**Background**
A rental firm hires out bars for parties, fairs and hotels. It wants a six-axis collaborative robot arm that shakes and pours drinks beside the guests. Units travel weekly, get knocked and splashed, and are mended in the firm's own workshop between hires. Other tools will follow later.

**Goals**
- Carry 6 kg, tool and drink included, with its centre up to 50 mm beyond the tool face, at a reach of 914 mm from the shoulder.
- Turn at 120°/s or more at base, shoulder and elbow, and at 200°/s in the wrist.
- Bring the spout back to the same place within 0.5 mm.
- Shake a full 550 ml shaker at 2 g without leaking, then pour from it.
- Carry tapered cups and tins, 95 to 100 mm across the rim and about 65 mm at the base.
- Hold the full load in any pose if power fails.
- Let the workshop change a joint with hand tools and no soldering, and take the shaker out for washing with one key.

**Constraints**
- 1,000 arms a year; build cost with tool at most 6,000 dollars.
- At most 25 kg with the tool, so that one person can lift it from its case.
- Supply: 48 V from a cabinet, fused at 15 A, 250 W in typical use. The cabinet's lead may be pulled while live. Air at 6 bar is available under the bar.
- Sealed to IP54.
- Contact with people to ISO/TS 15066.
- Mounting: four M8 bolts on a 132 mm circle in the bar top.
- Tool face to ISO 9409-1-50-4-M6.
- Shaker: a stock stainless one, 82 mm across and 170 mm long, with an open neck 32 mm clear.

---

**What a level arm asks of each joint**

The worst rest pose is the arm stretched level, with the wrist turned so that the payload's centre lies as far out as it goes, 170 mm beyond J4. The payload gives the shoulder 6 kg x 9.81 x 0.986 m = 58 N m. About 11 kg of arm, at a mean of 0.58 m, adds 63 N m, so J2 must hold about 120 N m. J3 sees about 55 N m. At J4 the payload stands 170 mm off the axis, which with the last wrist joint makes about 11 N m. Shaker, tool and drink weigh only some 2 kg, so later tools set these loads.

**An arm on a foot, with two sizes of joint**

A gantry could pour as well, but to cover this reach it needs a frame about 1.8 m wide between barman and guests. An arm stands on one 150 mm foot. Its links are 418 and 398 mm, and the wrist adds 98 mm: 914 mm.

One joint size throughout would be simplest to stock. But a large joint weighs about 3.8 kg and a small one 1.4 kg, so three large ones in the wrist add 7.2 kg and take the arm to nearly 28 kg. A third size for the elbow would save mass, at the price of another set of castings and tools. I take two sizes, three joints of each. That serves the cost and gives the workshop two spares to keep.

**Torque without backlash**

A planetary gear with 3 arcmin of play at the shoulder moves the spout by 0.8 mm at full reach, which already fails the 0.5 mm. Strain wave gears of 100:1 have practically none.

| | J1 to J3 | J4 to J6 |
|---|---|---|
| Needed at rest, worst | 120 N m | 11 N m |
| Motor x 100 x 0.7 | 2.4 N m gives 168 | 0.25 N m gives 17.5 |
| Rated / peak, as limited | 140 / 204 (gear) | 15 / 30 (motor) |
| Motor's top speed at the joint | 3,200 rpm: 192°/s | 5,000 rpm: 300°/s |
| Speed used | 150, 150, 190°/s | 260°/s |

One crossed roller bearing carries each output. At J1, 120 N m of tilt on a 65 mm pitch circle is 2 x 120 / 0.065 = 3.7 kN, against 20.9 kN static. The wrist's bearings see about 0.8 kN against 8.4 kN.

Each joint has two encoders at its rear. The motor's gives the fine angle, and the output's tells which of the motor's turns that is.

**Holding still when the power goes**

A friction brake on the motor shaft needs springs of hundreds of newtons, and a magnet that pulls against them all evening. I use a 4 mm pin instead. A spring of about 1 N lifts it between the teeth of a thin steel star, and a small solenoid holds it clear with 0.7 W.

The star is clamped by disc springs and slips at 1.8 N m, so a large joint holds at least 1.8 x 100 = 180 N m. A blow from outside must also overcome the gear's friction. At 70% efficiency the star gives way at 180 / 0.7 = 257 N m, under the gear's momentary limit of 369 N m. In the wrist it slips at 0.4 N m, or 40 N m at the joint. With four teeth the shaft can make up to a quarter turn before one is caught, so a joint may sag by 0.9°, which is 14 mm at full reach.

**Cast housings, turned insides**

Each housing is a T: one mouth for the output, one for the cap, and a neck for the next link. The room inside is wider than the output mouth, so I cast it in A356 in a metal die round a sand core and machine only the three mouths and the holes. At 3,000 of each size a year that wastes far less metal and machine time than milling from solid. Walls are 3.5 and 3 mm. Caps are moulded in PC-ABS, with 1° of draft.

The drive is a cartridge of turned 6061 carriers that slides in from the cap's end. Output hubs, brake hubs and rotor shafts are 42CrMo4. The output flanges are 7075. A seal runs on them, so they need hard anodising, which isn't in the model yet.

The links are drawn tubes, 88 and 78 mm across with 3 mm walls, bonded onto turned or cast ends. At the upper arm's bored end, 120 N m gives 120,000 x 44 / 614,000 = 8.6 MPa. The tubes are sized for stiffness.

Links meet at a neck with radial M3 countersunk screws, eighteen on a large one and eight on a small one, under a rubber band or, at the upper arm's two ends, a plastic collar. Axial flange bolts would need a rim outside the housing, where fingers and sleeves catch.

**Wires through the middle, hoses outside**

With the drives in the cabinet, the leads of all six motors would have to pass J1's cable tube, as J1's own motor turns with the shoulder. The bush in that tube leaves 13 mm. So each joint has its own drive board under its cap, and only 48 V, a CAN pair and an earth wire pass. Slip rings would allow endless turning, which no pour needs. The wires simply twist, over 200 mm in a large joint and 142 mm in a small one.

The plugs of the supply and data wires pass the tubes, so these harnesses are made on the bench. The wrist's thinner wires have a 7 A fuse at the elbow. The foot carries the male half of the supply connector, so the cabinet's live lead ends in covered sleeves.

Two 4 mm air hoses run along the outside, held by cable ties. They are easy to replace after a hire, but they cost range.

**A shaker that can't be dropped**

A plain air gripper round the shaker lets go if its air fails. Here two fixed aluminium plates ring the shaker at base and shoulder. It lies across the last axis, so pouring is a turn of J6 alone.

Only a lid moves. A motor for it would need sealing against the rinse, while air is already there. A 16 mm cylinder gives 121 N at 6 bar. Over an 11.5 mm lever, with the pad 70 mm from the hinge, that presses the silicone pad on with 20 N. At 2 g plus gravity the drink pushes on the 32 mm mouth with 1000 x 29.4 x 0.17 x 0.0008 = 4 N. The lid's own arm and pad add about 0.06 kg x 29.4 = 2 N.

The base plate runs on into a fork with a 90 mm bore and a 76 mm opening. A tapered cup enters low and is lifted by its taper.

**Building and mending**

Each joint is built and tried as a module. In the output, flexspline and circular spline mesh first, and the wave generator enters last, turning slowly. The arm then goes up from the foot, joint by joint.

To change a joint, the workshop cuts the hose ties that are in the way, takes off the caps, pulls the plugs, rolls the bands aside or unscrews the collars, and undoes the neck screws. A pin in a slot brings the new joint back to the same angle. Four M4 screws free the fork plate, and the shaker lifts out.

Motors, gears, bearings, seals, encoders, solenoids, connectors, cylinder and shaker are bought.

**Check against the brief**

- 6 kg at 914 mm: met at rest at every joint. The tightest is J2, 120 of 140 N m.
- Speed: met only with nobody in reach, 150°/s against 120 and 260°/s against 200 at the slowest joints. Beside guests it is missed: 0.7 m/s holds base and shoulder, with the arm stretched and the fork's tip 1.14 m out, to 35°/s. Even folded, it holds the shoulder, with the elbow 418 mm out, to 96°/s, the elbow, with the wrist 398 mm out, to 101°/s, and J5, with the fork's tip 310 mm out, to about 130°/s. The firm must say whether that will do; it hasn't yet. The planner keeps all axes together under 700 W, so they can't all give full torque at full speed.
- Spout within 0.5 mm: to be tested.
- Shaking without leaks: 20 N against 6 N; to be tested. That the motors reach 2 g isn't shown: their torque, rotors included, must be calculated.
- Cups: met by size at 95 mm. Missed at 100 mm: 84 mm between the axes less 50 leaves the upright shaker 34 mm, and 11 mm above the fork plate it is already wider. The fork must move out.
- Holding without power: met by calculation, 180 against 120 N m and 40 against 11, after a sag of up to 14 mm from the shoulder, 8 from the elbow and 2 from J4. The solenoid's force and the star's friction must be measured.
- Contact with people: missed where wrist and tool close on the upper arm, as the weak spots below tell. Elsewhere it is sensed from motor current; to be tested. J2 can clamp a hand on the bar with 204 / 0.914 = 223 N, where 140 N is allowed, so its force needs a safety-rated limit. At full speed that can't be enough: 150°/s at 914 mm is 2.4 m/s, and 7.5 kg of arm and tool then hit a 40 kg chest of 25 N/mm with 2.4 x √(25,000 x 6.3) = 950 N, where ISO/TS 15066 allows 280 N, and no blow to the head, which the moves must avoid. Beside guests a safety-rated limit in the cabinet's controller holds arm and tool to 0.7 m/s or less, and with the full 6 kg, which turns the 7.5 kg into 11.5, to 280 / √(25,000 x 8.9) = 0.59 m/s; full joint speed is then left for when nobody is in reach, and whether the arm still shakes at 2 g beside guests has to be worked out.
- Mass: met. The design mass is 18.9 kg; my sum of the pieces is about 20.5 kg, of 25 allowed, so I have overshot my own budget.
- Supply: 48 V met. The 15 A fuse is missed: 700 W for the axes and 34 W for boards, brakes and tool socket take 15.3 A, so the planner's limit must come down. 250 W typical to be tested. Live lead: its contacts are covered; how they stand the arc when it is pulled under load is to be tested.
- IP54: lip seals, O-rings and foam gaskets are in place; to be tested.
- Bar bolts, tool face and shaker: met, by 9 mm holes on 132 mm, M6 on 50 mm, and 82 x 170 mm.
- Joint change and washing: met with hand tools, plugs and one 3 mm key. How the cabinet learns a new joint's turn must be settled.
- 6,000 dollars: not costed. Two joint sizes, cast housings and moulded caps serve it.

Weak spots still open:
- The tied hoses allow the bar's moves, not the joints' full turns.
- The joints have no hard stops, and no sensor tells a joint's two turns apart. Board and cabinet both store the turn, and the arm won't start if they differ.
- J3 is limited to about ±160° before the wrist meets the arm. I don't accept that gap closing on a hand with 204 / 0.398 = 513 N: a safety-rated limit must keep wrist and tool 120 mm off the upper arm, the room ISO 13854 gives a person's arm, and the angles that leaves J3 to J5 have to be worked out.
- In the small output hub, 1.5 mm of steel is left between neighbouring M4 threads, where I'd like 2. Whether it bears the screws' preload needs a sum before release.
- The encoder chips' pins and track sizes need checking against the data sheet before boards are ordered.

I haven't put the 120 mm of room at the upper arm into the model below, and I won't release it until that is in and the speed and force limits are set in the controller.

design.py (build123d, millimetres) builds the pieces and their assembly, and ends with product, the parts list, where each made piece names the folder of its shop programs. Its other words: bodies: what moves as one, the first standing still; joins: how the copies of a body hold; joints: a tree, each at 0 in the pose drawn; stops: copies that meet at the end of a range; loops: pins that close a linkage; couples: gears, screws, belts and cables; springs: their two ends; cables: drawn only; order: each copy with the way it comes from, and how far; show: about six seconds of the product at work; stands: false if it is held, hung or bolted down; mounted: what a wall, door or bench holds; yearly: how many are made in a year; spec: the ratings, loads, sizes and flows of such a product; drives: what moves each axis; tools: tool points with their payload; unit: two parts of one bought reducer or screw; harnesses: wires and cables with their ends, holds and runs, cut to length; tolerances: datums, sizes and fits that matter, by piece. Part 1 of 3:

FILE: design.py
"""Six-axis collaborative arm, 6 kg at 914 mm, with a shaker tool for a bar."""
from math import cos, pi, radians, sin, tan
from types import SimpleNamespace

from build123d import *


# ---------------------------------------------------------------- links and pose
BASE_HEIGHT, SHOULDER_OFFSET, UPPER_ARM, ELBOW_OFFSET, FOREARM = 96, 138, 418, 114, 398
WRIST_1, WRIST_2, WRIST_3 = 98, 98, 89
POSE = SimpleNamespace(base=-38, shoulder=-5, elbow=15, wrist_1=-11, wrist_2=-12, roll=19)

# ---------------------------------------------------------------- sizes that all joints share
PITCH = {2: 0.4, 2.5: 0.45, 3: 0.5, 4: 0.7, 5: 0.8, 6: 1, 8: 0.75, 12: 1, 16: 1.5, 25: 0.75, 30: 0.75}  # M8 and up are fine threads
CLEAR = {2: 2.4, 2.5: 2.9, 3: 3.4, 4: 4.5, 5: 5.5, 6: 6.6, 8: 9}
HEAD = {2.5: 4.5, 3: 5.5, 4: 7, 5: 8.5, 6: 10}  # ISO 4762
FLAT_HEAD = {2: (3.8, 1.2), 3: (5.6, 1.65)}  # DIN 965: diameter, height
COUNTERSINK = {2: 4.6, 3: 7}  # the heads lie under the face, on a round neck too
SLIP, NECK_PLAY, BOND, PILOT, BEARING_PLAY = 0.04, 0.06, 0.06, 0.02, 0.01  # play on the diameter
PRESS, JOURNAL_FIT, SEAL_FIT = 0.06, 0.01, 0.2  # interference on the diameter; the journals are ground
PIN_POSITION, BRACKET_POSITION = 0.015, 0.02  # position zones of the reamed holes for drive pins and bracket dowels
LEAD_IN = 0.3
BAND, NECK, NECK_SCREW_Z, SLIDE_RING = 10, 9, 4.8, 0.8
BAND_STRETCH, NECK_CORD, NECK_CHAMFER, SHIM = 0.01, 1, 1.4, 0.2
# A neck's countersinks lie nearer its shoulder than the threads do, so that the screws draw the flange onto it.
NECK_DRAW, SHOULDER_W, SHOULDER_T, NECK_PIN_Z, NECK_PIN_OUT = 0.15, 5, 3, 6.8, 2.5
SEAM_SLANT, BEAD, GASKET, GASKET_GAP = 13, 1.3, 2, 1.35
RIB_PITCH, RIB_WIDTH, RIB_DEPTH = 4.4, 1.6, 0.4
DOWEL_D, DOWEL_L, NECK_SLOT, LIP = 3, 8, 4.2, 0.8
BOARD_T, BUSH_L, GROMMET_L, GROMMET_GRIP, CLIP_W, CLIP_T, CLIP_REACH = 1.6, 12, 7, 4, 6, 1, 7
PEG_D, PEG_X, POWER_PITCH = 1.7, 3.7, 2.5  # Molex Nano-Fit right-angle headers
# Both encoders of a joint are an iC-MU150 over a nonius ring: 32 pole pairs of 1.5 mm poles outside, 31 on the track inside them.
MAGNET_BORE, MAGNET_D, MAGNET_T, POLE_PAIRS, POLE_W, TRACK_GAP, AIR_GAP, HEAD_T = 20, 34, 2, 32, 1.5, 3.6, 0.5, 1
HEAD_R = POLE_PAIRS * POLE_W / pi - TRACK_GAP / 2
ENCODER_HUB_L, ENCODER_HUB_WALL, HUB_SCREW, DOG_D, DOG_L = 5, 5.5, (3, 6), 2, 0.8
# The brake; gaps and heights count from the back of the rear plate.
STAR_GAP, STAR_T, STAR_ROOT, STAR_TIP, TEETH, TOOTH_W, NUT_T, DISC_SQUEEZE = 4.4, 1.5, 23.4, 26.6, 4, 6, 2, 0.2
LAND_RADII, LAND_H, WASHER_T, NOTCH_W, NOTCH_DEPTH, TAB_W = (20, 23), 0.3, 0.5, 3, 1.2, 2.7
PIN_R, PIN_D, PIN_STROKE, PIN_ENDS, PIN_COLLAR_D, PIN_COLLAR_T, PIN_GAP = 29, 4, 2.5, (-5, 8.3), 10, 2, 1.8
SPRING_D, SPRING_WIRE, SPRING_FREE, SPRING_SEAT = 5.2, 0.3, 7, 0.7
SOLENOID_D, SOLENOID_L, SOLENOID_M, SOLENOID_NOSE, PLUNGER_D, PLUNGER_L, PLUNGER_ROD = 11, 12, 8, 3, 5, 7, 2
BRACKET_RADII, BRACKET_SPAN, BRACKET_FOOT, BRACKET_H = (27.4, 35), 30, 11.5, 14
BRACKET_SCREW_ANGLE, BRACKET_DOWEL_ANGLE, BRACKET_DOWEL_IN = 16, 25, 5.2
BRACKET_GAP, SPRING_L = PIN_GAP + PIN_COLLAR_T + PIN_STROKE, SPRING_SEAT + PIN_GAP
HEAT_BRIDGE, HEAT_BRIDGE_AT, HEAT_SCREWS, GAP_PAD = (30, 20), (4, 37.5), [(-8, -2.5), (8, -2.5)], 1


def polar(radius, angle):
    return radius * cos(radians(angle)), radius * sin(radians(angle))


def joint_sizes(**given):
    """A joint's sizes. z runs along its axis to the output and x along the branch, from where the two axes cross."""
    j = SimpleNamespace(**given)
    j.r, j.branch_r = j.d / 2, j.d / 2 - 0.5
    j.face = j.nose + BAND  # of the output flange
    j.throat = j.seat - 2 * SHOULDER_W
    j.web = j.nose - j.web_t  # back of the housing's front wall
    j.roller_top = j.web + 1.5
    j.roller_z = j.roller_top - j.roller[2]
    j.hub_top = j.roller_top - j.flange_pilot - 0.2  # short of the flange, so that the screws clamp the bearing's ring
    j.collar_z = j.roller_z - j.collar_t
    j.boss_z = j.collar_z + 1  # output face of the flexspline
    j.gear_z = j.boss_z - j.cup_l  # motor side of the circular spline
    j.split = j.gear_z + j.spline_pilot  # where the two carriers meet
    j.spline_top, j.cup_room = j.gear_z + j.spline_w, j.cup_d / 2 + 1.5
    j.ledge_top, j.land_z = j.spline_top + 2 * j.spline_screw[0], j.collar_z - 1  # the bearing carrier is hollowed between these
    j.heads_r, j.heads_z = j.spline_d / 2 - 0.15, j.gear_z - j.spline_screw[0] - 0.5  # the groove for the spline screws' heads
    j.shaft_top = j.spline_top + 6.5
    j.key_z = (j.gear_z + j.shaft_top) / 2
    j.front_z = j.gear_z - j.input_seal[2] - 1 - j.ball[2]  # back of the front bearing
    j.rotor_top = j.front_z - 1.5
    j.stack_top = j.rotor_top - 2
    j.stack_z = j.stack_top - j.stack
    j.floor = j.stack_top + j.winding + 1  # of the motor's room
    j.rear_top = j.stack_z - 3  # front of the rear bearing
    j.plate_z = j.stack_z - j.winding - 1  # rear face of the motor carrier
    j.tail_z = j.rear_top - j.ball[2]
    j.lip_z = j.tail_z - 1  # back of the lip that holds the rear bearing
    j.back_z = j.lip_z - j.nut_well  # back of the rear plate
    j.star_z = j.back_z - STAR_GAP - STAR_T
    j.washer_z = j.star_z + STAR_T
    j.nut_z = j.washer_z + WASHER_T + j.discs * j.disc[2] + j.cone
    j.thread_z, j.thread_top = j.washer_z + 0.2, j.nut_z + NUT_T + 0.4  # of the brake hub
    j.notch_r = (j.hub_d + NOTCH_W) / 2 - NOTCH_DEPTH
    j.tail_ball_z = j.lip_z - 7  # back of the cable tube's bearing
    j.shaft_z = j.tail_ball_z + j.tail_ball[2] + 0.2
    j.board_z = j.back_z - j.board_pillar
    j.board_top = j.board_z - BOARD_T
    j.magnet_z = j.board_z + HEAD_T + AIR_GAP  # face of the motor's encoder ring
    j.ring_z = j.board_top - HEAD_T - AIR_GAP - MAGNET_T  # back of the output's encoder ring
    j.encoder_z = j.ring_z - ENCODER_HUB_L
    j.tube_z, j.tube_top = j.encoder_z + LIP, j.hub_top - LIP
    j.boss_foot = j.back_z - j.cap_pillar  # where the cap's bosses stand on the pillars
    j.cap_seat = j.boss_foot - 2.2
    j.end_d, j.nut_d = j.ball[0] - 1, j.hub_d + 7
    j.groove_w = j.circlip[1] + 0.1
    j.shaft_end = j.shaft_top + j.groove_w + 1.2 + j.tube_seal[2]
    j.pillars = [polar(j.pillar_r, a) for a in j.pillar_angles]
    j.posts = [polar(j.post_r, a) for a in j.post_angles]  # the board's pillars, as the board sees them
    j.dowel = polar(j.tie_r, 180 - 180 / j.ties)
    j.drive_pins = [polar(j.drive_r, a) for a in j.drive_angles]
    j.flange_screws = [polar(j.flange_r, a) for a in [(k + 0.5) * 360 / j.bolts for k in range(j.bolts)] if a not in j.drive_angles]
    j.port = Plane((j.branch, 0, 0), x_dir=(0, 0, 1), z_dir=(1, 0, 0)).location
    j.plug = Pos(j.branch - 3.5, 0, -j.branch_r) * Rot(180, 0, 0)
    j.brake = Rot(0, 0, j.brake_angle) * Pos(PIN_R, 0, j.back_z) * Rot(180, 0, 0)
    j.board = Pos(0, 0, j.board_z) * Rot(180, 0, 0)
    return j


# Bearings, seals and disc springs: bore, outside, width. Screws: thread, length. Circlips (DIN 471): groove, thickness, back, lugs.
# Wire bushes: bore, flange, its thickness. Keys (DIN 6885 A): width, length, depth in the shaft. Drive pins: diameter, length, depth in the hub.
# Power plugs: contacts a pole, the way the plug comes from. Pin play: of the drive pins in the output flange.
# Flange root: the radius between the output flange's seal track and its disc.
LARGE = joint_sizes(
    name="Large", d=117, nose=61, branch=67, seam=50.5, cap=84, blend=2.5, bead_w=9, cap_edge=6, plain=13, plug_m=4,
    pillar_r=49, pillar_angles=(45, 135, 225, 315), pillar_m=3,
    wall=3.5, cap_wall=2.5, web_t=9, neck_d=113, seat=106, necks=18, neck_screw=(3, 10), dish=3, flange_root=1.5,
    roller=(50, 80, 13), output_seal=(60, 72, 7), collar_t=3, tube=(17, 15), tube_seal=(17, 22, 3), tail_ball=(17, 23, 4),
    bolts=8, flange_r=20, flange_screw=(5, 25), boss_r=13.5, boss_screw=(5, 12),
    flange_pilot=4, drive_pin=(5, 16, 7), pin_play=PILOT, drive_r=21, drive_angles=(0, 90, 180, 270), key=(3, 10, 1.8),
    gear=25, spline_d=85, spline_w=10, spline_pilot=5, spline_r=37.5, splines=12, spline_screw=(4, 16),
    cup_d=63.5, cup_l=32, boss_d=40, boss_t=4, carrier_d=105, tie_r=48, ties=10, tie_screw=(4, 55), front_t=8.5,
    stator_d=85, gap_d=63, rotor_bore=51, stack=23, winding=5.5, rim=2.2, ball=(25, 37, 7), input_seal=(25, 33, 4),
    flat=45, brake_angle=90, bracket_screw=(3, 16), board_r=53.5, board_pillar=11, cap_pillar=34, stud=10, nut_well=1,
    post_r=47.5, post_angles=(150, 210, 330, 30), bundle=3.8,
    hub_d=30, disc=(30.5, 46.5, 0.6), discs=3, cone=0.55, circlip=(22.9, 1.2, 3, 4.4), bush=(13, 21, 1), rotor_holes=8,
    plugs={"J1": (24, -15.5), "J2": (-41, -11), "J3": (28, 8.5), "J4": (24, -28), "J5": (-31.5, -11), "J6": (39, -5), "J7": (-48, 10)},
    power={"J1": (3, 0), "J2": (3, 90), "J5": (2, 90)}, plug_h=16.5)
SMALL = joint_sizes(
    name="Small", d=78, nose=41, branch=47, seam=41, cap=63, blend=2, bead_w=6.5, cap_edge=3.5, plain=9, plug_m=3,
    pillar_r=32, pillar_angles=(60, 180, 300), pillar_m=2.5,
    wall=3, cap_wall=2, web_t=6.5, neck_d=75, seat=69, necks=8, neck_screw=(3, 8), dish=4, flange_root=0,
    roller=(30, 55, 10), output_seal=(37, 47, 4), collar_t=2, tube=(12, 10), tube_seal=(12, 16, 3), tail_ball=(12, 18, 4),
    bolts=6, flange_r=11, flange_screw=(4, 20), boss_r=10, boss_screw=(4, 10),
    flange_pilot=3, drive_pin=(3, 12, 5), pin_play=0, drive_r=11, drive_angles=(90, 270), key=(2, 8, 1.2),
    gear=17, spline_d=60, spline_w=6.5, spline_pilot=3.5, spline_r=27, splines=12, spline_screw=(3, 12),
    cup_d=43.2, cup_l=28, boss_d=27.2, boss_t=3.5, carrier_d=70, tie_r=32.5, ties=8, tie_screw=(3, 45), front_t=10,
    stator_d=50, gap_d=35, rotor_bore=26, stack=8, winding=4, rim=1.6, ball=(20, 27, 4), input_seal=(20, 25, 3),
    flat=28, brake_angle=120, bracket_screw=(3, 20), board_r=35.3, board_pillar=11, cap_pillar=27, stud=8, nut_well=0,
    post_r=31.5, post_angles=(125, 197, 322, 38), bundle=3,
    hub_d=25, disc=(25.5, 39.6, 0.5), discs=1, cone=0.5, circlip=(18, 1.2, 2.5, 3.9), bush=(9, 14, 0.5), rotor_holes=0,
    plugs={"J1": (1, -21.5), "J2": (-22.3, -4.5), "J3": (22.5, 5), "J4": (6.5, -29), "J6": (22.5, -9.5), "J7": (-29.2, 8.5)},
    power={"J1": (2, 0), "J2": (2, 90)}, plug_h=10)

# ---------------------------------------------------------------- foot, links and tool flange
FOOT_D, FOOT_T, FOOT_H = 150, 10, BASE_HEIGHT - LARGE.face
FOOT_BOLT_R, FOOT_DOWEL, FOOT_FLOOR, SOCKET_X, SOCKET_Z, SOCKET_BAY = 66, 6, 3, 57, 12.5, 24
INLET_D, INLET_L, INLET_BORE, INLET_FLANGE, INLET_FLATS, SOCKET_THREAD_L, SOCKET_BACK = 17, 15, 14, (20, 3), 18, 7, 11  # M17 hybrid
INLET_POWER = [(x, y) for y in (3.8, 0.8) for x in (-3, 0, 3)]  # a row of +48 V, then a row of ground
INLET_PAIR_Y, INLET_PAIR_PITCH, INLET_SCREEN_D, INLET_PIN_L = -3.7, 1.8, 4.8, 8
INLET_PAIR = [(side * INLET_PAIR_PITCH / 2, INLET_PAIR_Y) for side in (-1, 1)]
UPPER_TUBE_D, FORE_TUBE_D, TRIM_RING, ELBOW_REACH = 88, 78, 2, 80
TUBE_WALL, SPIGOT_L, ARM_SOCKET_L, WRIST_SOCKET_L = 3, 22, 32, 13
COLLAR_SKIRT, COLLAR_CONE, COLLAR_L, COLLAR_SLOPE, COLLAR_WALL = 14, 33, 40, 33, 2
COLLAR_SCREW_Z, COLLAR_SCREW_ANGLES = 22, (15, 75, 105, 165)
UPPER_TUBE_L = UPPER_ARM - 2 * (LARGE.branch + ARM_SOCKET_L)
FORE_TUBE_L = FOREARM - SMALL.branch - WRIST_SOCKET_L - ELBOW_REACH - TRIM_RING
ELBOW_DROP = ELBOW_OFFSET - LARGE.face
# The elbow's sections fan round its inner corner: inner point (x, z), outer point (x, z), half width, wall.
ELBOW_ROWS = [((58, 0), (-58, 0), 58, 7), ((59, -1.5), (-54, -22), 56, 6), ((61, -2.8), (-38, -49), 51.5, 5),
              ((64, -3.6), (-10, -71), 47, 4.5), ((69, -4), (25, -81), 43.5, 4.5), ((74.5, -4), (55, -82), 41, 5),
              ((ELBOW_REACH, -4), (ELBOW_REACH, -82), FORE_TUBE_D / 2, 6.5)]
ELBOW_PLUG = Pos(63, 0, -3.7)
# Tool face to ISO 9409-1-50-4-M6.
FLANGE_L, FLANGE_RIM_D, FLANGE_RIM_L, FLANGE_RECESS, FLANGE_BOLT_R, FLANGE_DOWEL = WRIST_3 - SMALL.face, 63, 6.5, 31.5, 25, 6
FLANGE_BORE, FLANGE_FLOOR, TOOL_BOARD_R, TOOL_BOARD_FLAT, TOOL_PILLAR = 64, 25, 31, 21, 5
TOOL_PILLARS = [(-11, -11), (0, 16), (11, -11)]
TOOL_PLUGS, TOOL_POWER = {"J1": (-20, -5), "J2": (3, 1), "J3": (0, -13), "J4": (-11, -1)}, (2, 90)
TOOL_SOCKET = Plane((37.5, 0, -16), z_dir=(1, 0, 0)).location
TOOL_BUTTON = Plane((0, -38, -14), z_dir=(0, -1, 0)).location

# ---------------------------------------------------------------- shaker tool: x out of the flange, z toward the shaker's base
PLATE_T, FRAME_W, POST_X, WINDOW_W, WINDOW_TOP, WAIST_W, FRAME_CORNER, POST_BEVEL = 10, 76, 47, 52, 24, 48, 2, 1
FORK_Z, FORK_T, SHELF_Z, RING_Z, RING_T = 33, 12, -6, -66, 13
SHAKER_X, BASE_RING_D, SHOULDER_RING_D = 111, 76, 88
FORK_X, FORK_BORE, FORK_D, FORK_TIP = 195, 90, 106, 221
FRAME_SCREW_Y, SHELF_SCREW_Y, BAR_SCREW_Y, BAR_T = 32, 33, 13, 7
ADAPTER_PILOT, ADAPTER_DOWEL_L, ADAPTER_DOWEL_OUT = 5, 10, 4  # the pilot enters before the dowel
SHAKER_WALL, SPOUT_Z = 0.6, -116
SHAKER_MOUTH = 32
SHAKER_CUP = [(27.5, 54), (32, FORK_Z), (40.4, -49)]  # (radius, z) along its arc
SHAKER_TOP = [(41, -42), (41, -50), (40, RING_Z + RING_T), (39, -64)]
SHAKER_DOME, SHAKER_SPOUT = (33, -81), [(20.5, -92), (20.5, -96), (19, -97), (18.5, SPOUT_Z)]
CYLINDER_W, CYLINDER_L, ROD_D, ROD_OUT, STROKE = 29, 60, 8, 4.5, 25
CYLINDER_T, CYLINDER_HOLES = 22, (12, 12)  # so flat that the adapter's screws back out of the flange behind it
HINGE_X, HINGE_Z, HINGE_D, CRANK_PIN_D, CRANK_T = 41, -106, 6, 4, 8
THROW, EYE_L, EYE_STUD, LINK_T, SIDE_PLAY = STROKE - 2, 6, 7, 2, 0.15  # the lid meets the spout with stroke to spare
CYLINDER_X, CRANK_PIN_Z, ROD_TIP = HINGE_X - THROW / 2, HINGE_Z + THROW / 2, SHELF_Z - CYLINDER_L - ROD_OUT
LINK_L, LINK_Y = ROD_TIP - EYE_L - CRANK_PIN_Z, CRANK_T / 2 + SIDE_PLAY
E_CLIP = {4: (3.2, 7, 0.6), 6: (5, 11, 0.7)}  # DIN 6799, by pin: groove, outside, thickness
SHAKER_RING = (62, 3)  # bore, cord
CHEEK_Y, CHEEK_T, CHEEK_SCREWS = 19.5, 8, (52, 62)
HINGE_GRIP, LINK_GRIP = 2 * (CHEEK_Y + SIDE_PLAY) + CHEEK_T, 2 * (LINK_Y + LINK_T + SIDE_PLAY)
LID_X, LID_L, LID_W, LID_Z, LID_T, LID_CORNER, LID_BEVEL = 20, 38, 60, -122, 8, 2, 1.5
LID_ARM_T, LID_ARM_W, LID_D, PAD_D, PAD_T, PAD_DISH_D, PAD_DISH = 10, 18, 46, 39, 3, 30, 1
PAD_X, PAD_Z = HINGE_X - (HINGE_Z - SPOUT_Z) - PAD_T, HINGE_Z - (SHAKER_X - HINGE_X)
CRANK_SCREWS, LID_ARM_SCREWS, LID_HOLES = (34, 48), (-4.5, 4.5), [(46, -23), (46, 23)]
PORTS_Z, FITTING_OUT, FITTING_L, HOSE_D = (-26.5, -60), 9, 16, 4
TIE_W, TIE_T, WRIST_TIE_ANGLE, UPPER_TIE_ANGLE, UPPER_TIES = 2.5, 0.8, 72, 140, (114, 302)
WRIST_TIE_LEVELS = (21, 24, 29.5, 33, 35, 37, 40, 38)  # every 45 degrees from the hoses; it dips under the branch
SEAM_TIE_LEVELS = (-35, -28, -22.5, -23, -29, -37, -42, -41)  # the second tie, which follows the cap's seam
FORE_TIE = 316

UP = (Align.CENTER, Align.CENTER, Align.MIN)
DOWN = (Align.CENTER, Align.CENTER, Align.MAX)
FLIP = Rot(180, 0, 0)


# ---------------------------------------------------------------- features
def half_section(*corners):
    """Half the section of a round piece, from (radius, z) corners; a third number chamfers that corner."""
    points = []
    for k, (r, z, *size) in enumerate(corners):
        here = Vector(r, z)
        beside = (corners[k - 1], corners[(k + 1) % len(corners)])
        points += [here + (Vector(*b[:2]) - here).normalized() * size[0] for b in beside] if size else [here]
    with BuildSketch(Plane.XZ) as section:
        with BuildLine():
            Polyline(*points, close=True)
        make_face()
    return section.sketch


def ring_section(bore, outside, z, height, edge=None):
    size = (edge,) if edge else ()
    return half_section((bore / 2, z, *size), (outside / 2, z, *size), (outside / 2, z + height, *size), (bore / 2, z + height, *size))


def circle_of(radius, count, z=0, stagger=0):
    """Places on a bolt circle; stagger turns them by that share of a step."""
    return [Rot(0, 0, (k + stagger) * 360 / count) * Pos(radius, 0, z) for k in range(count)]


def radial(j, radius, z=NECK_SCREW_Z):
    """Places round a neck, looking outward."""
    return [place * Rot(0, 90, 0) for place in circle_of(radius, j.necks, z, 0.5)]


def head_depth(m):
    """How far the top of a countersunk head lies under the face."""
    return (COUNTERSINK[m] - m) / 2 - FLAT_HEAD[m][1]


def neck_screws(j):
    """Where the screws of a neck stand; their heads bear on the side of the countersinks that is far from the shoulder."""
    return radial(j, j.neck_d / 2 - head_depth(j.neck_screw[0]) + NECK_DRAW)


def neck_pin(j, z=NECK_PIN_Z):
    """The place of the pin that clocks a neck, looking outward."""
    return Pos((j.seat - NECK_PLAY) / 2, 0, z) * Rot(0, 90, 0)


def drilled(places, d, depth):
    with Locations(*places):
        Cylinder(d / 2, depth, align=DOWN, mode=Mode.SUBTRACT)


def tapped(places, m, depth, pitches=2):
    """Blind threads, drilled that many pitches deeper than the tap goes."""
    drilled(places, m, depth)
    drilled(places, m - PITCH[m], depth + pitches * PITCH[m])


def reamed(places, d, depth):
    """Blind H7 holes; the drill goes a little deeper."""
    drilled(places, d, depth)
    drilled(places, d - 0.2, depth + 0.6)


def counterbored(places, m, depth):
    drilled(places, CLEAR[m], depth)
    drilled(places, HEAD[m] + 0.7, m + 0.2)


def countersunk(places, m, depth):
    drilled(places, CLEAR[m], depth)
    with Locations(*[place * Pos(0, 0, 0.05) for place in places]):
        Cone(m / 2, COUNTERSINK[m] / 2 + 0.05, (COUNTERSINK[m] - m) / 2 + 0.05, align=DOWN, mode=Mode.SUBTRACT)


def neck_holes(j, shoulder=Pos()):
    """A neck's countersinks, and the slot for its pin."""
    countersunk([shoulder * place for place in radial(j, j.neck_d / 2, NECK_SCREW_Z - NECK_DRAW)], j.neck_screw[0], 5)
    with Locations(shoulder * Pos(j.seat / 2, 0, NECK)):
        Box(10, DOWEL_D + SLIP, NECK_SLOT, align=DOWN, mode=Mode.SUBTRACT)


def sunk(places, m):
    """Where the heads bear in counterbores."""
    return [place * Pos(0, 0, -m - 0.2) for place in places]


def seam_plane(j, shift=0):
    """The slanted face between housing and cap, looking at the cap; shift moves it along the axis toward the output."""
    c, s = cos(radians(SEAM_SLANT)), sin(radians(SEAM_SLANT))
    return Plane((0, 0, shift - j.seam), x_dir=(c, 0, -s), z_dir=(-s, 0, -c))


def seam_oval(radius):
    with BuildSketch() as oval:
        Ellipse(radius / cos(radians(SEAM_SLANT)), radius, rotation=180)
    return oval.sketch


# ---------------------------------------------------------------- a joint's outside
def housing_body(j, stock=0):
    """The T-shaped outside of a housing; stock is the metal left on the faces that are machined."""
    with BuildPart() as body:
        with Locations((0, 0, j.nose + stock)):
            Cylinder(j.r, j.nose + j.cap, align=DOWN, rotation=(0, 0, 180))
        with Locations(j.port):
            Cylinder(j.branch_r, j.branch, align=DOWN)
        fillet(body.edges().filter_by(GeomType.BSPLINE), j.blend)
        rows = ((-3, BEAD), (j.bead_w, BEAD), (j.bead_w + 4, -0.3))
        loft([seam_plane(j, shift) * seam_oval(j.r + rise) for shift, rise in rows], ruled=True)
        split(bisect_by=seam_plane(j, -stock), keep=Keep.BOTTOM)
        with Locations(j.port):
            Cylinder(j.neck_d / 2 + stock, NECK + stock, align=UP)
    return body.part


def neck_room(j, stock, past):
    """The throat under a cast neck's shoulder, which lies at z = 0, and the seat above it."""
    throat, seat = j.throat / 2, j.seat / 2 - stock
    with BuildPart() as room:
        revolve(half_section((0, -SHOULDER_T), (throat, -SHOULDER_T), (throat, stock), (seat, stock), (seat, NECK + past), (0, NECK + past)))
    return room.part


def housing_room(j, stock=0, past=0):
    """The cored room in a housing, which runs on by past at its three mouths; it narrows under the neck's shoulder."""
    inside, mouth, wide = j.r - j.wall, j.output_seal[1] / 2 - stock, j.seat / 2 - 2
    corner = inside - j.carrier_d / 2 - 0.6
    pad = [(j.carrier_d / 2 + 0.3, j.web), (j.carrier_d / 2 - 1, j.web - stock)] if stock else []
    with BuildPart() as branch:
        with BuildSketch():
            Ellipse(wide - 1.5, inside - 0.5)
        with BuildSketch(Plane.XY.offset(j.branch - SHOULDER_T - SHOULDER_W)):
            Ellipse(wide - 0.5, wide)
        with BuildSketch(Plane.XY.offset(j.branch - SHOULDER_T).rotated((0, 0, 90))):
            Circle(j.throat / 2)
        loft(ruled=True)
        add(Pos(0, 0, j.branch) * Rot(0, 0, 90) * neck_room(j, stock, past))
    with BuildPart() as room:
        revolve(Rot(0, 0, 180) * half_section((0, -j.cap - past), (inside, -j.cap - past), (inside, j.web, corner), *pad,
                                              (mouth, j.web - stock), (mouth, j.nose + past), (0, j.nose + past)))
        add(branch.part, rotation=(0, 90, 0))
    return room.part


def make_housing(j):
    seat, mouth, pilot = j.seat / 2, j.output_seal[1] / 2, (j.roller[1] + NECK_PLAY) / 2
    with BuildPart() as housing:
        add(housing_body(j))
        add(housing_room(j), mode=Mode.SUBTRACT)
        revolve(half_section((0, j.web), (pilot, j.web), (pilot, j.roller_top), (0, j.roller_top)), mode=Mode.SUBTRACT)
        revolve(half_section((mouth, j.nose - LEAD_IN), (mouth + LEAD_IN, j.nose), (mouth, j.nose)), mode=Mode.SUBTRACT)
        revolve(j.port * half_section((seat, NECK - LEAD_IN), (seat + LEAD_IN, NECK), (seat, NECK)), Axis.X, mode=Mode.SUBTRACT)
        counterbored(circle_of(j.tie_r, j.ties, j.nose), j.tie_screw[0], j.web_t)
        drilled([Pos(*j.dowel, j.nose)], DOWEL_D, j.web_t)
        neck_holes(j, j.port)
        drilled([j.plug], j.plug_m, 12)
    return housing.part


def cap_body(j):
    """The cap's outside, drafted 1 degree from its lip."""
    top, depth = j.r - 0.5, j.cap - j.seam + 20
    lip = -GASKET_GAP / cos(radians(SEAM_SLANT))
    with BuildPart() as body:
        with Locations((0, 0, -j.cap)):
            Cone(top, top + depth * tan(radians(1)), depth, align=UP)
        fillet(body.edges().sort_by(Axis.Z)[0], j.cap_edge)
        rows = ((lip + 1, BEAD + 0.04), (lip - 1.2, BEAD), (lip - 4.5, -0.8))
        loft([seam_plane(j, shift) * seam_oval(j.r + rise) for shift, rise in rows], ruled=True)
        split(bisect_by=seam_plane(j, lip), keep=Keep.TOP)
        count = int((top - j.cap_edge - j.plain) / RIB_PITCH) + 1
        with BuildSketch(Plane.XZ):
            with Locations([(side * (j.plain + k * RIB_PITCH), -j.cap) for k in range(count) for side in (1, -1)]):
                Polygon((-RIB_WIDTH, -RIB_DEPTH), (RIB_WIDTH, -RIB_DEPTH), (0, RIB_DEPTH), align=None)
        extrude(amount=j.r, both=True, mode=Mode.SUBTRACT)
        well = HEAD[j.pillar_m] / 2 + 0.4
        with Locations([(x, y, j.cap_seat) for x, y in j.pillars]):
            Cone(well + 0.3, well, j.cap + j.cap_seat + 1, align=DOWN, mode=Mode.SUBTRACT)
    return body.part


def cap_room(j):
    """The hollow of the cap, round its screw bosses, with their holes."""
    top, depth, boss = j.r - 0.5 - j.cap_wall, j.cap - j.seam + 20, HEAD[j.pillar_m] + 4.4
    with BuildPart() as room:
        with Locations((0, 0, j.cap_wall - j.cap)):
            Cone(top, top + depth * tan(radians(1)), depth, align=UP)
        fillet(room.edges().sort_by(Axis.Z)[0], j.cap_edge - j.cap_wall)
        with BuildSketch(Plane.XY.offset(-j.cap)):
            with Locations([Rot(0, 0, a) * Pos(j.pillar_r + 6, 0) for a in j.pillar_angles]):
                SlotCenterToCenter(12, boss)
        extrude(amount=j.cap + j.boss_foot, taper=2, mode=Mode.SUBTRACT)
        with Locations([(x, y, j.cap_seat) for x, y in j.pillars]):
            Cylinder(CLEAR[j.pillar_m] / 2, 3, align=UP)
    return room.part


def make_cap(j):
    with BuildPart() as cap:
        add(cap_body(j))
        add(cap_room(j), mode=Mode.SUBTRACT)
    return cap.part


def make_gasket(j):
    with BuildPart() as gasket:
        extrude(seam_oval(j.r + 0.6), GASKET)
        extrude(seam_oval(j.r - j.wall + 0.3), GASKET, mode=Mode.SUBTRACT)
    return gasket.part


def make_ring(bore, outside, height, edge=None):
    with BuildPart() as ring:
        revolve(ring_section(bore, outside, 0, height, edge))
    return ring.part


def make_band(j):
    """The rubber band over a neck's screws, at its free size; stretched on, it is shut in between two shoulders."""
    bore = round(j.neck_d * (1 - BAND_STRETCH), 1)
    return make_ring(bore, bore + j.d - j.neck_d + 0.6, BAND - 0.2)


def make_o_ring(bore, cord):
    with BuildPart() as ring:
        Torus((bore + cord) / 2, cord / 2)
    return ring.part


def make_slide_ring(j):
    return make_ring(j.seat + 0.2, j.neck_d - 1.4, SLIDE_RING)


# ---------------------------------------------------------------- a joint's drive cartridge
def make_output_flange(j):
    """Its pilot centres it in the bearing, its screws clamp the ring, and hardened pins take the torque from the hub."""
    rim, hub, pilot, bore, dish = (j.seat - NECK_PLAY) / 2, j.output_seal[0] / 2, (j.roller[0] - SLIP) / 2, j.tube[1] / 2, j.seat / 2 - 12
    end = j.roller_top - j.flange_pilot
    with BuildPart() as flange:
        revolve(half_section((bore, end, LEAD_IN), (pilot, end, LEAD_IN), (pilot, j.roller_top), (hub, j.roller_top, 0.6), (hub, j.nose + 0.5),
                             (rim, j.nose + 0.5), (rim, j.face, NECK_CHAMFER), (dish, j.face, 0.5), (dish, j.face - j.dish),
                             (bore, j.face - j.dish, LEAD_IN)))
        if j.flange_root:
            fillet(flange.edges().filter_by_position(Axis.Z, j.nose, j.nose + 1).sort_by(SortBy.RADIUS)[0], j.flange_root)
        drilled([Pos(x, y, j.face) for x, y in j.flange_screws], CLEAR[j.flange_screw[0]], j.face - end)
        reamed([Pos(x, y, end) * FLIP for x, y in j.drive_pins], j.drive_pin[0] + j.pin_play, j.drive_pin[1] - j.drive_pin[2] + 0.5)
        tapped(radial(j, rim, j.face - NECK_SCREW_Z), j.neck_screw[0], j.neck_screw[1] - 2)
        reamed([neck_pin(j, j.face - NECK_PIN_Z)], DOWEL_D, DOWEL_L - NECK_PIN_OUT)
    return flange.part


def make_output_hub(j):
    """The bearing slides on (h5) and is clamped; a rim centres the flexspline, and a lip stops the cable tube.

    Each thread keeps half its diameter of steel to the pressed pins and to the tube's bore."""
    bore, lip, seat, collar, recess = j.tube[0] / 2, j.tube[1] / 2, j.roller[0] / 2, j.output_seal[0] / 2, j.boss_d / 2
    rim, rim_z = (recess + collar) / 2, j.boss_z - 2
    with BuildPart() as hub:
        revolve(half_section((bore, j.boss_z + SHIM, LEAD_IN), (recess, j.boss_z + SHIM), (recess, rim_z, LEAD_IN), (rim, rim_z),
                             (rim + 1, j.collar_z), (collar, j.collar_z), (collar, j.roller_z), (seat, j.roller_z), (seat, j.hub_top, 0.5),
                             (lip, j.hub_top, LEAD_IN), (lip, j.tube_top), (bore, j.tube_top)))
        drilled([Pos(x, y, j.hub_top) for x, y in j.flange_screws], j.flange_screw[0], j.hub_top - rim_z)
        drilled(circle_of(j.boss_r, j.bolts, j.hub_top), j.boss_screw[0], j.hub_top - rim_z)
        reamed([Pos(x, y, j.hub_top) for x, y in j.drive_pins], j.drive_pin[0], j.drive_pin[2])
    return hub.part


def hub_screw(j):
    """Where the encoder hub's screw meets the cable tube, looking outward."""
    return Pos(0, -j.tube[0] / 2, j.ring_z - 2.3) * Rot(90, 0, 0)


def make_cable_tube(j, stock=0):
    """Ground for its press fit, its seal and its bearing."""
    bore, outside, edge = j.tube[1] / 2, (j.tube[0] + stock) / 2, LEAD_IN + stock / 2
    root = max(outside, (j.tube[0] + PRESS) / 2)
    with BuildPart() as tube:
        revolve(half_section((bore, j.tube_z, LEAD_IN), (outside, j.tube_z, edge), (outside, j.boss_z - 1), (root, j.boss_z), (root, j.tube_top, edge),
                             (bore, j.tube_top, LEAD_IN)))
        drilled([hub_screw(j) * Pos(0, 0, 1)], DOG_D, 3)
    return tube.part


def make_bearing_carrier(j):
    """Takes the bearing (H7) from the front and the circular spline from the rear, so that the splines mesh before the cam goes in."""
    outside, seat, land, pilot = j.carrier_d / 2, (j.roller[1] + BEARING_PLAY) / 2, j.output_seal[1] / 2, j.spline_d / 2
    with BuildPart() as carrier:
        revolve(half_section((pilot, j.split, LEAD_IN), (outside, j.split, LEAD_IN), (outside, j.web, LEAD_IN), (seat, j.web, LEAD_IN),
                             (seat, j.roller_z - SHIM), (land, j.roller_z - SHIM), (land, j.land_z), (pilot, j.land_z), (pilot, j.ledge_top),
                             (j.cup_room, j.ledge_top), (j.cup_room, j.spline_top), (pilot, j.spline_top)))
        drilled(circle_of(j.tie_r, j.ties, j.web), j.tie_screw[0] + 0.2, j.web - j.split)
        drilled(circle_of(j.spline_r, j.splines, j.ledge_top, 0.5), j.spline_screw[0], j.ledge_top - j.spline_top)
        reamed([Pos(*j.dowel, j.web), Pos(*j.dowel, j.split) * FLIP], DOWEL_D, DOWEL_L / 2 + 1.5)
    return carrier.part


def bearing_boss(j):
    """Radius of the bosses that carry the rotor's bearings inside the end windings."""
    return j.ball[1] / 2 + 3.5


def beside_pin(angle, z=0):
    """Two places in the feet of the brake's bracket, seen from its pin."""
    return [Pos(-PIN_R, 0, z) * Pos(*polar(sum(BRACKET_RADII) / 2, a)) for a in (-angle, angle)]


def behind_plate(j):
    """The feet of all pillars; their studs hold the rear plate to the motor carrier."""
    return [Pos(x, y, j.back_z) * FLIP for x, y in j.pillars] + [j.board * Pos(x, y, -j.board_pillar) for x, y in j.posts]


def heat_bridge(j):
    return j.board * Pos(*HEAT_BRIDGE_AT, -j.board_pillar)


def make_motor_carrier(j):
    outside, pilot, seat, room = j.carrier_d / 2, j.spline_d / 2, (j.stator_d + BOND) / 2, j.stator_d / 2 - j.rim + 0.6
    front, rear, seal, ball = j.gear_z - j.front_t, j.plate_z + 6, j.input_seal[1] / 2, j.ball[1] / 2
    stop = j.front_z + j.ball[2] + SHIM
    with BuildPart() as carrier:
        revolve(half_section((seat, j.plate_z, 0.5), (outside, j.plate_z, LEAD_IN), (outside, rear), (j.flat, rear), (j.flat, front),
                             (outside, front), (outside, j.split, LEAD_IN), (pilot, j.split, LEAD_IN), (pilot, j.gear_z), (j.heads_r, j.gear_z),
                             (j.heads_r, j.heads_z), (j.cup_room, j.heads_z), (j.cup_room, j.gear_z),
                             (seal, j.gear_z, LEAD_IN), (seal, stop), (ball, stop), (ball, j.front_z, LEAD_IN),
                             (bearing_boss(j), j.front_z), (bearing_boss(j), j.floor), (room, j.floor), (room, j.stack_top), (seat, j.stack_top)))
        with Locations((j.flat + 0.2, 0, j.plate_z)):  # the way for the wires
            Box(10, j.carrier_d, 6, align=(Align.MIN, Align.CENTER, Align.MIN), mode=Mode.SUBTRACT)
            Box(12, 9, j.stack_z - j.plate_z, align=UP, mode=Mode.SUBTRACT)
        drilled(circle_of(j.tie_r, j.ties, j.split), j.tie_screw[0], j.split - front)
        reamed([Pos(*j.dowel, j.split)], DOWEL_D, DOWEL_L / 2 + 1.5)
        drilled(behind_plate(j), j.pillar_m, rear - j.back_z)
        if seat < PIN_R:  # the brake stands over the carrier's rim
            drilled([j.brake * place for place in beside_pin(BRACKET_SCREW_ANGLE)], j.bracket_screw[0], rear - j.back_z)
            drilled([j.brake], CLEAR[PIN_D], 1 - PIN_ENDS[0])
    return carrier.part


def make_rear_plate(j):
    outside, pilot, ball, lip = j.carrier_d / 2, j.stator_d / 2, j.ball[1] / 2, j.input_seal[1] / 2
    room, thick, m = pilot - j.rim + 0.4, j.plate_z - j.back_z, j.bracket_screw[0]
    well = [(j.nut_d / 2 + 1.5, z) for z in (j.lip_z, j.back_z)] if j.nut_well else []  # the brake's nut turns in it
    with BuildPart() as plate:
        revolve(half_section((lip, j.lip_z), *well, (outside, j.back_z, LEAD_IN), (outside, j.plate_z), (pilot, j.plate_z), (pilot, j.rear_top, LEAD_IN),
                             (room, j.rear_top), (room, j.plate_z), (bearing_boss(j), j.plate_z), (bearing_boss(j), j.rear_top),
                             (ball, j.rear_top, LEAD_IN), (ball, j.tail_z), (lip, j.tail_z)))
        with Locations((j.flat + 0.2, 0, j.back_z)):
            Box(10, j.carrier_d, 10, align=(Align.MIN, Align.CENTER, Align.MIN), mode=Mode.SUBTRACT)
        with Locations((pilot, 0, j.plate_z)):  # the motor's leads leave here
            Box(8, 9, 5, align=UP, mode=Mode.SUBTRACT)
        drilled(behind_plate(j), CLEAR[j.pillar_m], thick)
        drilled([j.brake * place for place in beside_pin(BRACKET_SCREW_ANGLE)], CLEAR[m] if pilot < PIN_R else m, thick)
        drilled([j.brake * place for place in beside_pin(BRACKET_DOWEL_ANGLE)], DOWEL_D, thick)
        drilled([j.brake], PIN_D, thick)
        drilled([j.brake], SPRING_D + 0.4, SPRING_SEAT)
        if j is LARGE:
            drilled([heat_bridge(j) * Pos(x, y) for x, y in HEAT_SCREWS], 3, thick)
    return plate.part


def key_seat(j):
    """The floor of the rotor shaft's keyway, with x along the shaft."""
    return Plane((j.end_d / 2 - j.key[2], 0, j.key_z), x_dir=(0, 0, 1), z_dir=(1, 0, 0)).location


def make_key(j):
    with BuildPart() as key:
        with BuildSketch():
            SlotOverall(j.key[1], j.key[0])
        extrude(amount=j.key[0])
    return key.part

def make_rotor_shaft(j, stock=0):
    """A lip seal in its nose keeps the gear's grease out of its bore. stock is left on the journals for grinding."""
    bore, end, tail, seat = j.tube[0] / 2 + 0.5, (j.end_d - PILOT) / 2, (j.end_d + PRESS) / 2, (j.rotor_bore - BOND) / 2
    journal, stop, rotor_z, groove = (j.ball[0] + JOURNAL_FIT + stock) / 2, j.ball[0] / 2 + 1.2, j.stack_z - 2, j.circlip[0] / 2
    seal, seal_z = j.tube_seal[1] / 2, j.shaft_end - j.tube_seal[2]
    with BuildPart() as shaft:
        revolve(half_section((bore, j.shaft_z), (tail, j.shaft_z, LEAD_IN), (tail, j.tail_z), (journal, j.tail_z + 0.8), (journal, j.rear_top),
                             (stop, j.rear_top), (stop, rotor_z), (seat, rotor_z, 0.5), (seat, j.rotor_top), (seat + 1, j.rotor_top),
                             (seat + 1, j.rotor_top + 1), (stop, j.rotor_top + 1), (stop, j.front_z), (journal, j.front_z),
                             (journal, j.gear_z + 0.5), (end, j.gear_z + 0.5), (end, j.shaft_end, LEAD_IN), (seal, j.shaft_end, LEAD_IN),
                             (seal, seal_z), (bore, seal_z)))
        revolve(ring_section(2 * groove, j.end_d, j.shaft_top, j.groove_w), mode=Mode.SUBTRACT)
        add(key_seat(j) * make_key(j), mode=Mode.SUBTRACT)
        if j.rotor_holes:
            drilled(circle_of(j.rotor_bore / 2 - 6, j.rotor_holes, j.front_z), 9, j.front_z - rotor_z)
    return shaft.part


def make_brake_hub(j):
    """The star rubs on a land at the rim of its flange, and two notches across its thread drive the washer.

    The motor's encoder ring sits on a pilot against the back, and the cable tube's bearing is pressed into its bore."""
    bore, stop, seat, lip = j.end_d / 2, j.ball[0] / 2 + 1.2, j.hub_d / 2, j.tube[0] / 2 + 0.5
    pilot, ball, ball_top = (MAGNET_BORE - PILOT) / 2, (j.tail_ball[1] - JOURNAL_FIT) / 2, j.tail_ball_z + j.tail_ball[2]
    end, shoulder, relief = j.magnet_z + 0.2, j.magnet_z + MAGNET_T, j.tail_ball_z - 0.3
    (land, rim), floor = LAND_RADII, j.star_z - LAND_H
    with BuildPart() as hub:
        revolve(half_section((lip, end), (pilot, end, LEAD_IN), (pilot, shoulder), (rim, shoulder, LEAD_IN), (rim, j.star_z), (land, j.star_z),
                             (land, floor), (seat, floor), (seat, j.thread_top, LEAD_IN), (stop, j.thread_top), (stop, j.tail_z),
                             (bore, j.tail_z, LEAD_IN), (bore, ball_top + 0.3), (ball, ball_top - 0.2), (ball, j.tail_ball_z),
                             (ball - 1, j.tail_ball_z), (ball - 1, relief), (lip, relief)))
        with BuildSketch(Plane.XY.offset(floor)):
            with PolarLocations(j.notch_r, 2):
                Circle(NOTCH_W / 2)
        extrude(amount=j.tail_z - floor, mode=Mode.SUBTRACT)
    return hub.part


def make_brake_washer(j):
    """Two tabs key it to the hub, so that the star slips on it under the disc springs' rim, and nothing slips on the nut."""
    with BuildPart() as washer:
        with BuildSketch():
            Circle(STAR_ROOT)
            Circle(j.hub_d / 2 + 0.1, mode=Mode.SUBTRACT)
            with PolarLocations(j.notch_r, 2):
                Circle(TAB_W / 2)
        extrude(amount=WASHER_T)
    return washer.part


def make_brake_nut(j):
    """Sets the star's slip torque on the bench, with a pin spanner."""
    with BuildPart() as nut:
        revolve(ring_section(j.hub_d, j.nut_d, 0, NUT_T))
        drilled(circle_of((j.hub_d + j.nut_d) / 4, 2, NUT_T, 0.5), 1.5, NUT_T)
    return nut.part


def make_encoder_hub(j):
    """Its lip stops on the cable tube's end and its screw enters a hole there, so it goes back to the same place after a change of board."""
    bore, lip, outside, pilot = (j.tube[0] + PILOT) / 2, j.tube[1] / 2 + 0.1, j.tube[0] / 2 + ENCODER_HUB_WALL, (MAGNET_BORE - PILOT) / 2
    end = j.ring_z + MAGNET_T - 0.2
    with BuildPart() as hub:
        revolve(half_section((lip, j.encoder_z), (outside, j.encoder_z, LEAD_IN), (outside, j.ring_z), (pilot, j.ring_z), (pilot, end, LEAD_IN),
                             (bore, end, LEAD_IN), (bore, j.tube_z), (lip, j.tube_z)))
        drilled([hub_screw(j) * Pos(0, 0, ENCODER_HUB_WALL)], HUB_SCREW[0], ENCODER_HUB_WALL + 0.5)
    return hub.part


def make_brake_star(j):
    """The pin's collar catches a tooth, and the star slips between the hub's land and the washer."""
    with BuildPart() as star:
        with BuildSketch() as outline:
            with PolarLocations(STAR_ROOT, TEETH, j.brake_angle + 180 / TEETH):
                Rectangle(10, TOOTH_W)
            Circle(STAR_TIP, mode=Mode.INTERSECT)
            Circle(STAR_ROOT)
            fillet(outline.vertices().filter_by(lambda v: abs(v.Y) > 0.01), 0.5)
            Circle(j.hub_d / 2 + 0.1, mode=Mode.SUBTRACT)
        extrude(amount=STAR_T)
    return star.part


def bracket_outline():
    """A piece of a ring round the joint's axis, with a boss round the brake's pin."""
    inside, outside = BRACKET_RADII
    with BuildSketch() as outline:
        with Locations((-PIN_R, 0)):
            Circle(outside)
            Circle(inside, mode=Mode.SUBTRACT)
            Polygon((0, 0), polar(2 * outside, -BRACKET_SPAN), polar(2 * outside, BRACKET_SPAN), align=None, mode=Mode.INTERSECT)
        fillet(outline.vertices().filter_by(lambda v: abs(v.Y) > 0.01), 2)
        Circle(SOLENOID_D / 2)
        fillet(outline.vertices().filter_by(lambda v: 0.01 < abs(v.Y) < SOLENOID_D / 2), 3.2)
    return outline.sketch


def make_brake_bracket():
    """A bridge over the star's teeth: it guides the pin's far end, and carries the solenoid."""
    with BuildPart() as bracket:
        extrude(bracket_outline(), BRACKET_FOOT)
        Cylinder(SOLENOID_D / 2, BRACKET_H, align=UP)
        Box(20, PIN_COLLAR_D + 1, BRACKET_GAP, align=UP, mode=Mode.SUBTRACT)
        drilled([Pos(-PIN_R, 0, BRACKET_GAP)], 2 * BRACKET_RADII[0], BRACKET_GAP)
        drilled([Pos(0, 0, BRACKET_H)], PIN_D, BRACKET_H)
        tapped([Pos(0, 0, BRACKET_H)], SOLENOID_M, SOLENOID_NOSE + 1.2)
        drilled(beside_pin(BRACKET_SCREW_ANGLE, BRACKET_FOOT), CLEAR[3], BRACKET_FOOT)
        reamed([place * FLIP for place in beside_pin(BRACKET_DOWEL_ANGLE)], DOWEL_D, BRACKET_DOWEL_IN)
    return bracket.part


def make_brake_pin(stock=0):
    """Slides in the rear plate and in the bracket; stock is left on its stem for grinding."""
    (low, high), stem, collar, top = PIN_ENDS, (PIN_D - SLIP + stock) / 2, PIN_COLLAR_D / 2, PIN_GAP + PIN_COLLAR_T
    with BuildPart() as pin:
        revolve(half_section((0, low), (stem, low, LEAD_IN), (stem, PIN_GAP), (collar, PIN_GAP), (collar, top, 0.2), (stem, top),
                             (stem, high, LEAD_IN), (0, high)))
    return pin.part


def make_brake_spring():
    return make_ring(SPRING_D - 2 * SPRING_WIRE, SPRING_D, SPRING_L)


def heat_screws(j):
    return [Pos(x, y, j.board_pillar - GAP_PAD) for x, y in HEAT_SCREWS]


def make_heat_bridge(j):
    """Leads the heat of the board's switches into the rear plate."""
    with BuildPart() as bridge:
        Box(*HEAT_BRIDGE, j.board_pillar - GAP_PAD, align=UP)
        counterbored(heat_screws(j), 3, j.board_pillar)
    return bridge.part


def make_gap_pad():
    """At its free thickness; the board squeezes it by a fifth."""
    with BuildPart() as pad:
        Box(*HEAT_BRIDGE, 1.25 * GAP_PAD, align=UP)
    return pad.part


# ---------------------------------------------------------------- a joint's bought units
def make_circular_spline(j):
    with BuildPart() as spline:
        revolve(ring_section(j.cup_d + 0.4, j.spline_d, j.gear_z, j.spline_w, LEAD_IN))
        drilled(circle_of(j.spline_r, j.splines, j.spline_top, 0.5), j.spline_screw[0] + 0.5, j.spline_w)
    return spline.part


def make_flexspline(j):
    bore, boss, cup, bottom = j.tube[0] / 2 + 0.25, j.boss_d / 2, j.cup_d / 2, j.boss_z - 2.5
    with BuildPart() as spline:
        revolve(half_section((bore, j.boss_z), (boss, j.boss_z, LEAD_IN), (boss, bottom), (cup, bottom, 1), (cup, j.gear_z + 0.5),
                             (cup - 0.6, j.gear_z + 0.5), (cup - 0.6, bottom - 0.6, 0.7), (boss, bottom - 0.6), (boss, j.boss_z - j.boss_t),
                             (bore, j.boss_z - j.boss_t)))
        drilled(circle_of(j.boss_r, j.bolts, j.boss_z), CLEAR[j.boss_screw[0]], j.boss_t)
    return spline.part


def make_wave_generator(j):
    bore, cam, top = j.end_d / 2, j.cup_d / 2 - 0.7, j.spline_top
    with BuildPart() as generator:
        revolve(half_section((bore, j.gear_z + 0.5), (cam, j.gear_z + 0.5), (cam, top, LEAD_IN), (bore + 4, top), (bore + 4, j.shaft_top), (bore, j.shaft_top)))
        for z in (j.gear_z + 0.5, top - 1):
            revolve(ring_section(2 * cam - 9, 2 * cam - 3, z, 1), mode=Mode.SUBTRACT)
        with Locations(key_seat(j)):
            Box(2 * j.cup_l, j.key[0], j.key[0] + 0.2, align=UP, mode=Mode.SUBTRACT)
    return generator.part


def make_friction_shim(j):
    with BuildPart() as shim:
        revolve(ring_section(j.tube[0] + 0.5, j.boss_d - 0.4, j.boss_z, SHIM))
        drilled(circle_of(j.boss_r, j.bolts, j.boss_z + SHIM), CLEAR[j.boss_screw[0]], SHIM)
    return shim.part


def make_disc_spring(j):
    (bore, outside, t), rise = j.disc, j.cone + DISC_SQUEEZE
    with BuildPart() as spring:
        revolve(half_section((bore / 2, 0), (outside / 2, rise), (outside / 2, rise + t), (bore / 2, t)))
    return spring.part


def make_wire_bush(j):
    """Keeps the wires off a metal edge, and is slit to go round them; its flange bears on z = 0."""
    bore, flange, t, seat = j.bush[0] / 2, j.bush[1] / 2, j.bush[2], (j.tube[1] + PRESS) / 2
    with BuildPart() as bush:
        revolve(half_section((bore, t - BUSH_L), (seat, t - BUSH_L, 0.2), (seat, 0), (flange, 0), (flange, t), (bore, t, LEAD_IN)))
    return bush.part


def make_grommet(j):
    """Slit, so that it goes round the wires; the output flange's bore squeezes it onto them. Its head bears on z = 0."""
    grip, seat = j.bundle / 2, (j.tube[1] + SEAL_FIT) / 2
    with BuildPart() as grommet:
        revolve(half_section((seat - 1.2, -GROMMET_L), (seat, -GROMMET_L, 0.5), (seat, 0), (seat + 1.5, 0), (seat + 1.5, GROMMET_GRIP / 2),
                             (grip, GROMMET_GRIP / 2, LEAD_IN), (grip, -GROMMET_GRIP / 2)))
    return grommet.part


def cable_clip(j):
    """On the board, under the first pillar's screw: the middle of the clip's loop, with x toward the screw and the wires along y."""
    return j.board * Rot(0, 0, j.post_angles[0]) * Pos(j.post_r - CLIP_REACH, 0, BOARD_T + CLIP_T + j.bundle / 2)


def make_cable_clip(j):
    loop = j.bundle / 2 + CLIP_T
    with BuildPart() as clip:
        with BuildSketch(Plane.XZ):
            Circle(loop)
            with Locations((0, -loop)):
                Rectangle(CLIP_REACH + CLIP_W / 2, 2 * CLIP_T, align=(Align.MIN, Align.MIN))
            Circle(j.bundle / 2, mode=Mode.SUBTRACT)
        extrude(amount=CLIP_W / 2, both=True)
        fillet(clip.edges().filter_by(Axis.Z).group_by(Axis.X)[-1], 2.5)
        drilled([Pos(CLIP_REACH, 0, loop)], 3.2, 2 * loop)
    return clip.part


def make_roller_ring(j, outer):
    """One ring of the crossed roller bearing; the rollers are the ridge on the inner ring."""
    bore, outside, width = j.roller
    track = (bore + outside) / 4 - 0.5 + (0.05 if outer else 0)
    seat = outside / 2 if outer else bore / 2
    with BuildPart() as ring:
        revolve(half_section((seat, 0, 0.5), (track, 0), (track, width / 2 - 2.5), (track + 2.5, width / 2), (track, width / 2 + 2.5),
                             (track, width), (seat, width, 0.5)))
    return ring.part


def make_ball_ring(size, outer):
    """One ring of a ball bearing; the balls are the ridge on the inner ring."""
    bore, outside, width = size
    track = bore / 2 + (outside - bore) / 5 + (0.05 if outer else 0)
    seat = outside / 2 if outer else bore / 2
    with BuildPart() as ring:
        revolve(half_section((seat, 0, LEAD_IN), (track, 0), (track, width / 2 - 1), (track + 1, width / 2), (track, width / 2 + 1),
                             (track, width), (seat, width, LEAD_IN)))
    return ring.part


def make_shaft_seal(bore, seat, width):
    outside = seat + SEAL_FIT
    with BuildPart() as seal:
        revolve(half_section((outside / 2, 0), (outside / 2, width), (bore / 2 + 0.5, width), (bore / 2, width / 3), (bore / 2 + 1, width / 3),
                             (bore / 2 + 1.3, width - 1), (outside / 2 - 1, width - 1), (outside / 2 - 1, 0)))
    return seal.part


def make_stator(j):
    with BuildPart() as stator:
        revolve(ring_section(j.gap_d, j.stator_d, j.stack_z, j.stack, LEAD_IN))
        revolve(ring_section(j.gap_d + 2.6, j.stator_d - 2 * j.rim, j.stack_z - j.winding, j.stack + 2 * j.winding, 1.2))
    return stator.part


def make_rotor(j):
    with BuildPart() as rotor:
        revolve(ring_section(j.rotor_bore, j.gap_d - 1.2, j.stack_z - 2, j.stack + 4, LEAD_IN))
    return rotor.part


def make_solenoid():
    """Its shoulder bears on z = 0."""
    rod, room, back = PLUNGER_ROD / 2, PLUNGER_D / 2, SOLENOID_L - 1.5
    with BuildPart() as solenoid:
        revolve(half_section((rod, -SOLENOID_NOSE), (SOLENOID_M / 2, -SOLENOID_NOSE, LEAD_IN), (SOLENOID_M / 2, 0), (SOLENOID_D / 2, 0),
                             (SOLENOID_D / 2, SOLENOID_L, 0.5), (rod, SOLENOID_L), (rod, back), (room, back), (room, 0), (rod, 0)))
    return solenoid.part


def make_plunger():
    """Drawn pulled in: it holds the pin's collar clear of the star, and the brake is off. A finger on its tail does the same without power."""
    rod, core, tip, tail = (PLUNGER_ROD - BOND) / 2, (PLUNGER_D - BOND) / 2, PIN_ENDS[1] - BRACKET_H, SOLENOID_L + 1
    with BuildPart() as plunger:
        revolve(half_section((0, tip), (rod, tip), (rod, 0), (core, 0), (core, PLUNGER_L), (rod, PLUNGER_L), (rod, tail, LEAD_IN), (0, tail)))
    return plunger.part


def make_encoder_head():
    with BuildPart() as head:
        Box(5, 5, HEAD_T, align=UP)
    return head.part


def encoder_heads(j):
    """On the board: the motor's head on its underside, the output's on its top."""
    return Pos(-HEAD_R, 0, 0) * FLIP, Pos(0, -HEAD_R, BOARD_T)


def peg_holes(at, count, turn):
    """The holes in a board for the two pegs of a power header."""
    with BuildSketch() as holes:
        with GridLocations(0, (count - 1) * POWER_PITCH, 1, 2):
            Circle(PEG_D / 2)
    return Pos(*at) * Rot(0, 0, turn) * Pos(PEG_X, 0) * holes.sketch


def make_drive_board(j):
    """It stands on pillars of its own, and is cut clear of the brake and of the pillars that carry the cap."""
    brake = Rot(0, 0, -j.brake_angle) * Pos(PIN_R, 0) * offset(bracket_outline(), 0.7)
    with BuildPart() as board:
        with BuildSketch() as outline:
            Circle(j.board_r)
            Circle(j.tube[0] / 2 + 0.7, mode=Mode.SUBTRACT)
            with Locations((j.flat, 0)):
                Rectangle(20, j.d, align=(Align.MIN, Align.CENTER), mode=Mode.SUBTRACT)
            add(brake, mode=Mode.SUBTRACT)
            with Locations([Rot(0, 0, -a) * Pos(j.pillar_r + 5, 0) for a in j.pillar_angles]):
                SlotCenterToCenter(10, 2.6 * j.pillar_m, mode=Mode.SUBTRACT)
            fillet(outline.vertices().filter_by(lambda v: Vector(v).length > j.board_r - 0.01), 0.5)
            with Locations(j.posts):
                Circle(j.pillar_m / 2 + 0.1, mode=Mode.SUBTRACT)
            for ref, header in j.power.items():
                add(peg_holes(j.plugs[ref], *header), mode=Mode.SUBTRACT)
        extrude(amount=BOARD_T)
    return board.part


# ---------------------------------------------------------------- foot, links and tool flange
BASE_SOCKET = Plane((-SOCKET_X, 0, SOCKET_Z), x_dir=(0, 0, 1), z_dir=(-1, 0, 0)).location


def make_foot():
    j, top = LARGE, FOOT_H + NECK
    with BuildPart() as foot:
        revolve(half_section((0, 0), (FOOT_D / 2, 0, 0.5), (FOOT_D / 2, FOOT_T, 1.5), (j.r, FOOT_T), (j.r, FOOT_H), (j.neck_d / 2, FOOT_H),
                             (j.neck_d / 2, top), (j.seat / 2, top, LEAD_IN), (j.seat / 2, FOOT_H), (j.throat / 2, FOOT_H),
                             (j.throat / 2, FOOT_FLOOR), (0, FOOT_FLOOR)))
        with BuildSketch():  # the bay for the cabinet's plug
            with Locations((-SOCKET_X, 0)):
                RectangleRounded(30, SOCKET_BAY + 10, 5.5, align=(Align.MAX, Align.CENTER))
        extrude(amount=FOOT_H, mode=Mode.SUBTRACT)
        drilled([BASE_SOCKET], 16, 10)
        drilled(circle_of(FOOT_BOLT_R, 4, FOOT_T, 0.5), CLEAR[8], FOOT_T)
        drilled(circle_of(FOOT_BOLT_R, 2, FOOT_T, 0.5), FOOT_DOWEL, FOOT_T)
        neck_holes(j, Pos(0, 0, FOOT_H))
    return foot.part


def spigot_radius(tube_d):
    return (tube_d - 2 * TUBE_WALL + 1 - 2 * BOND) / 2
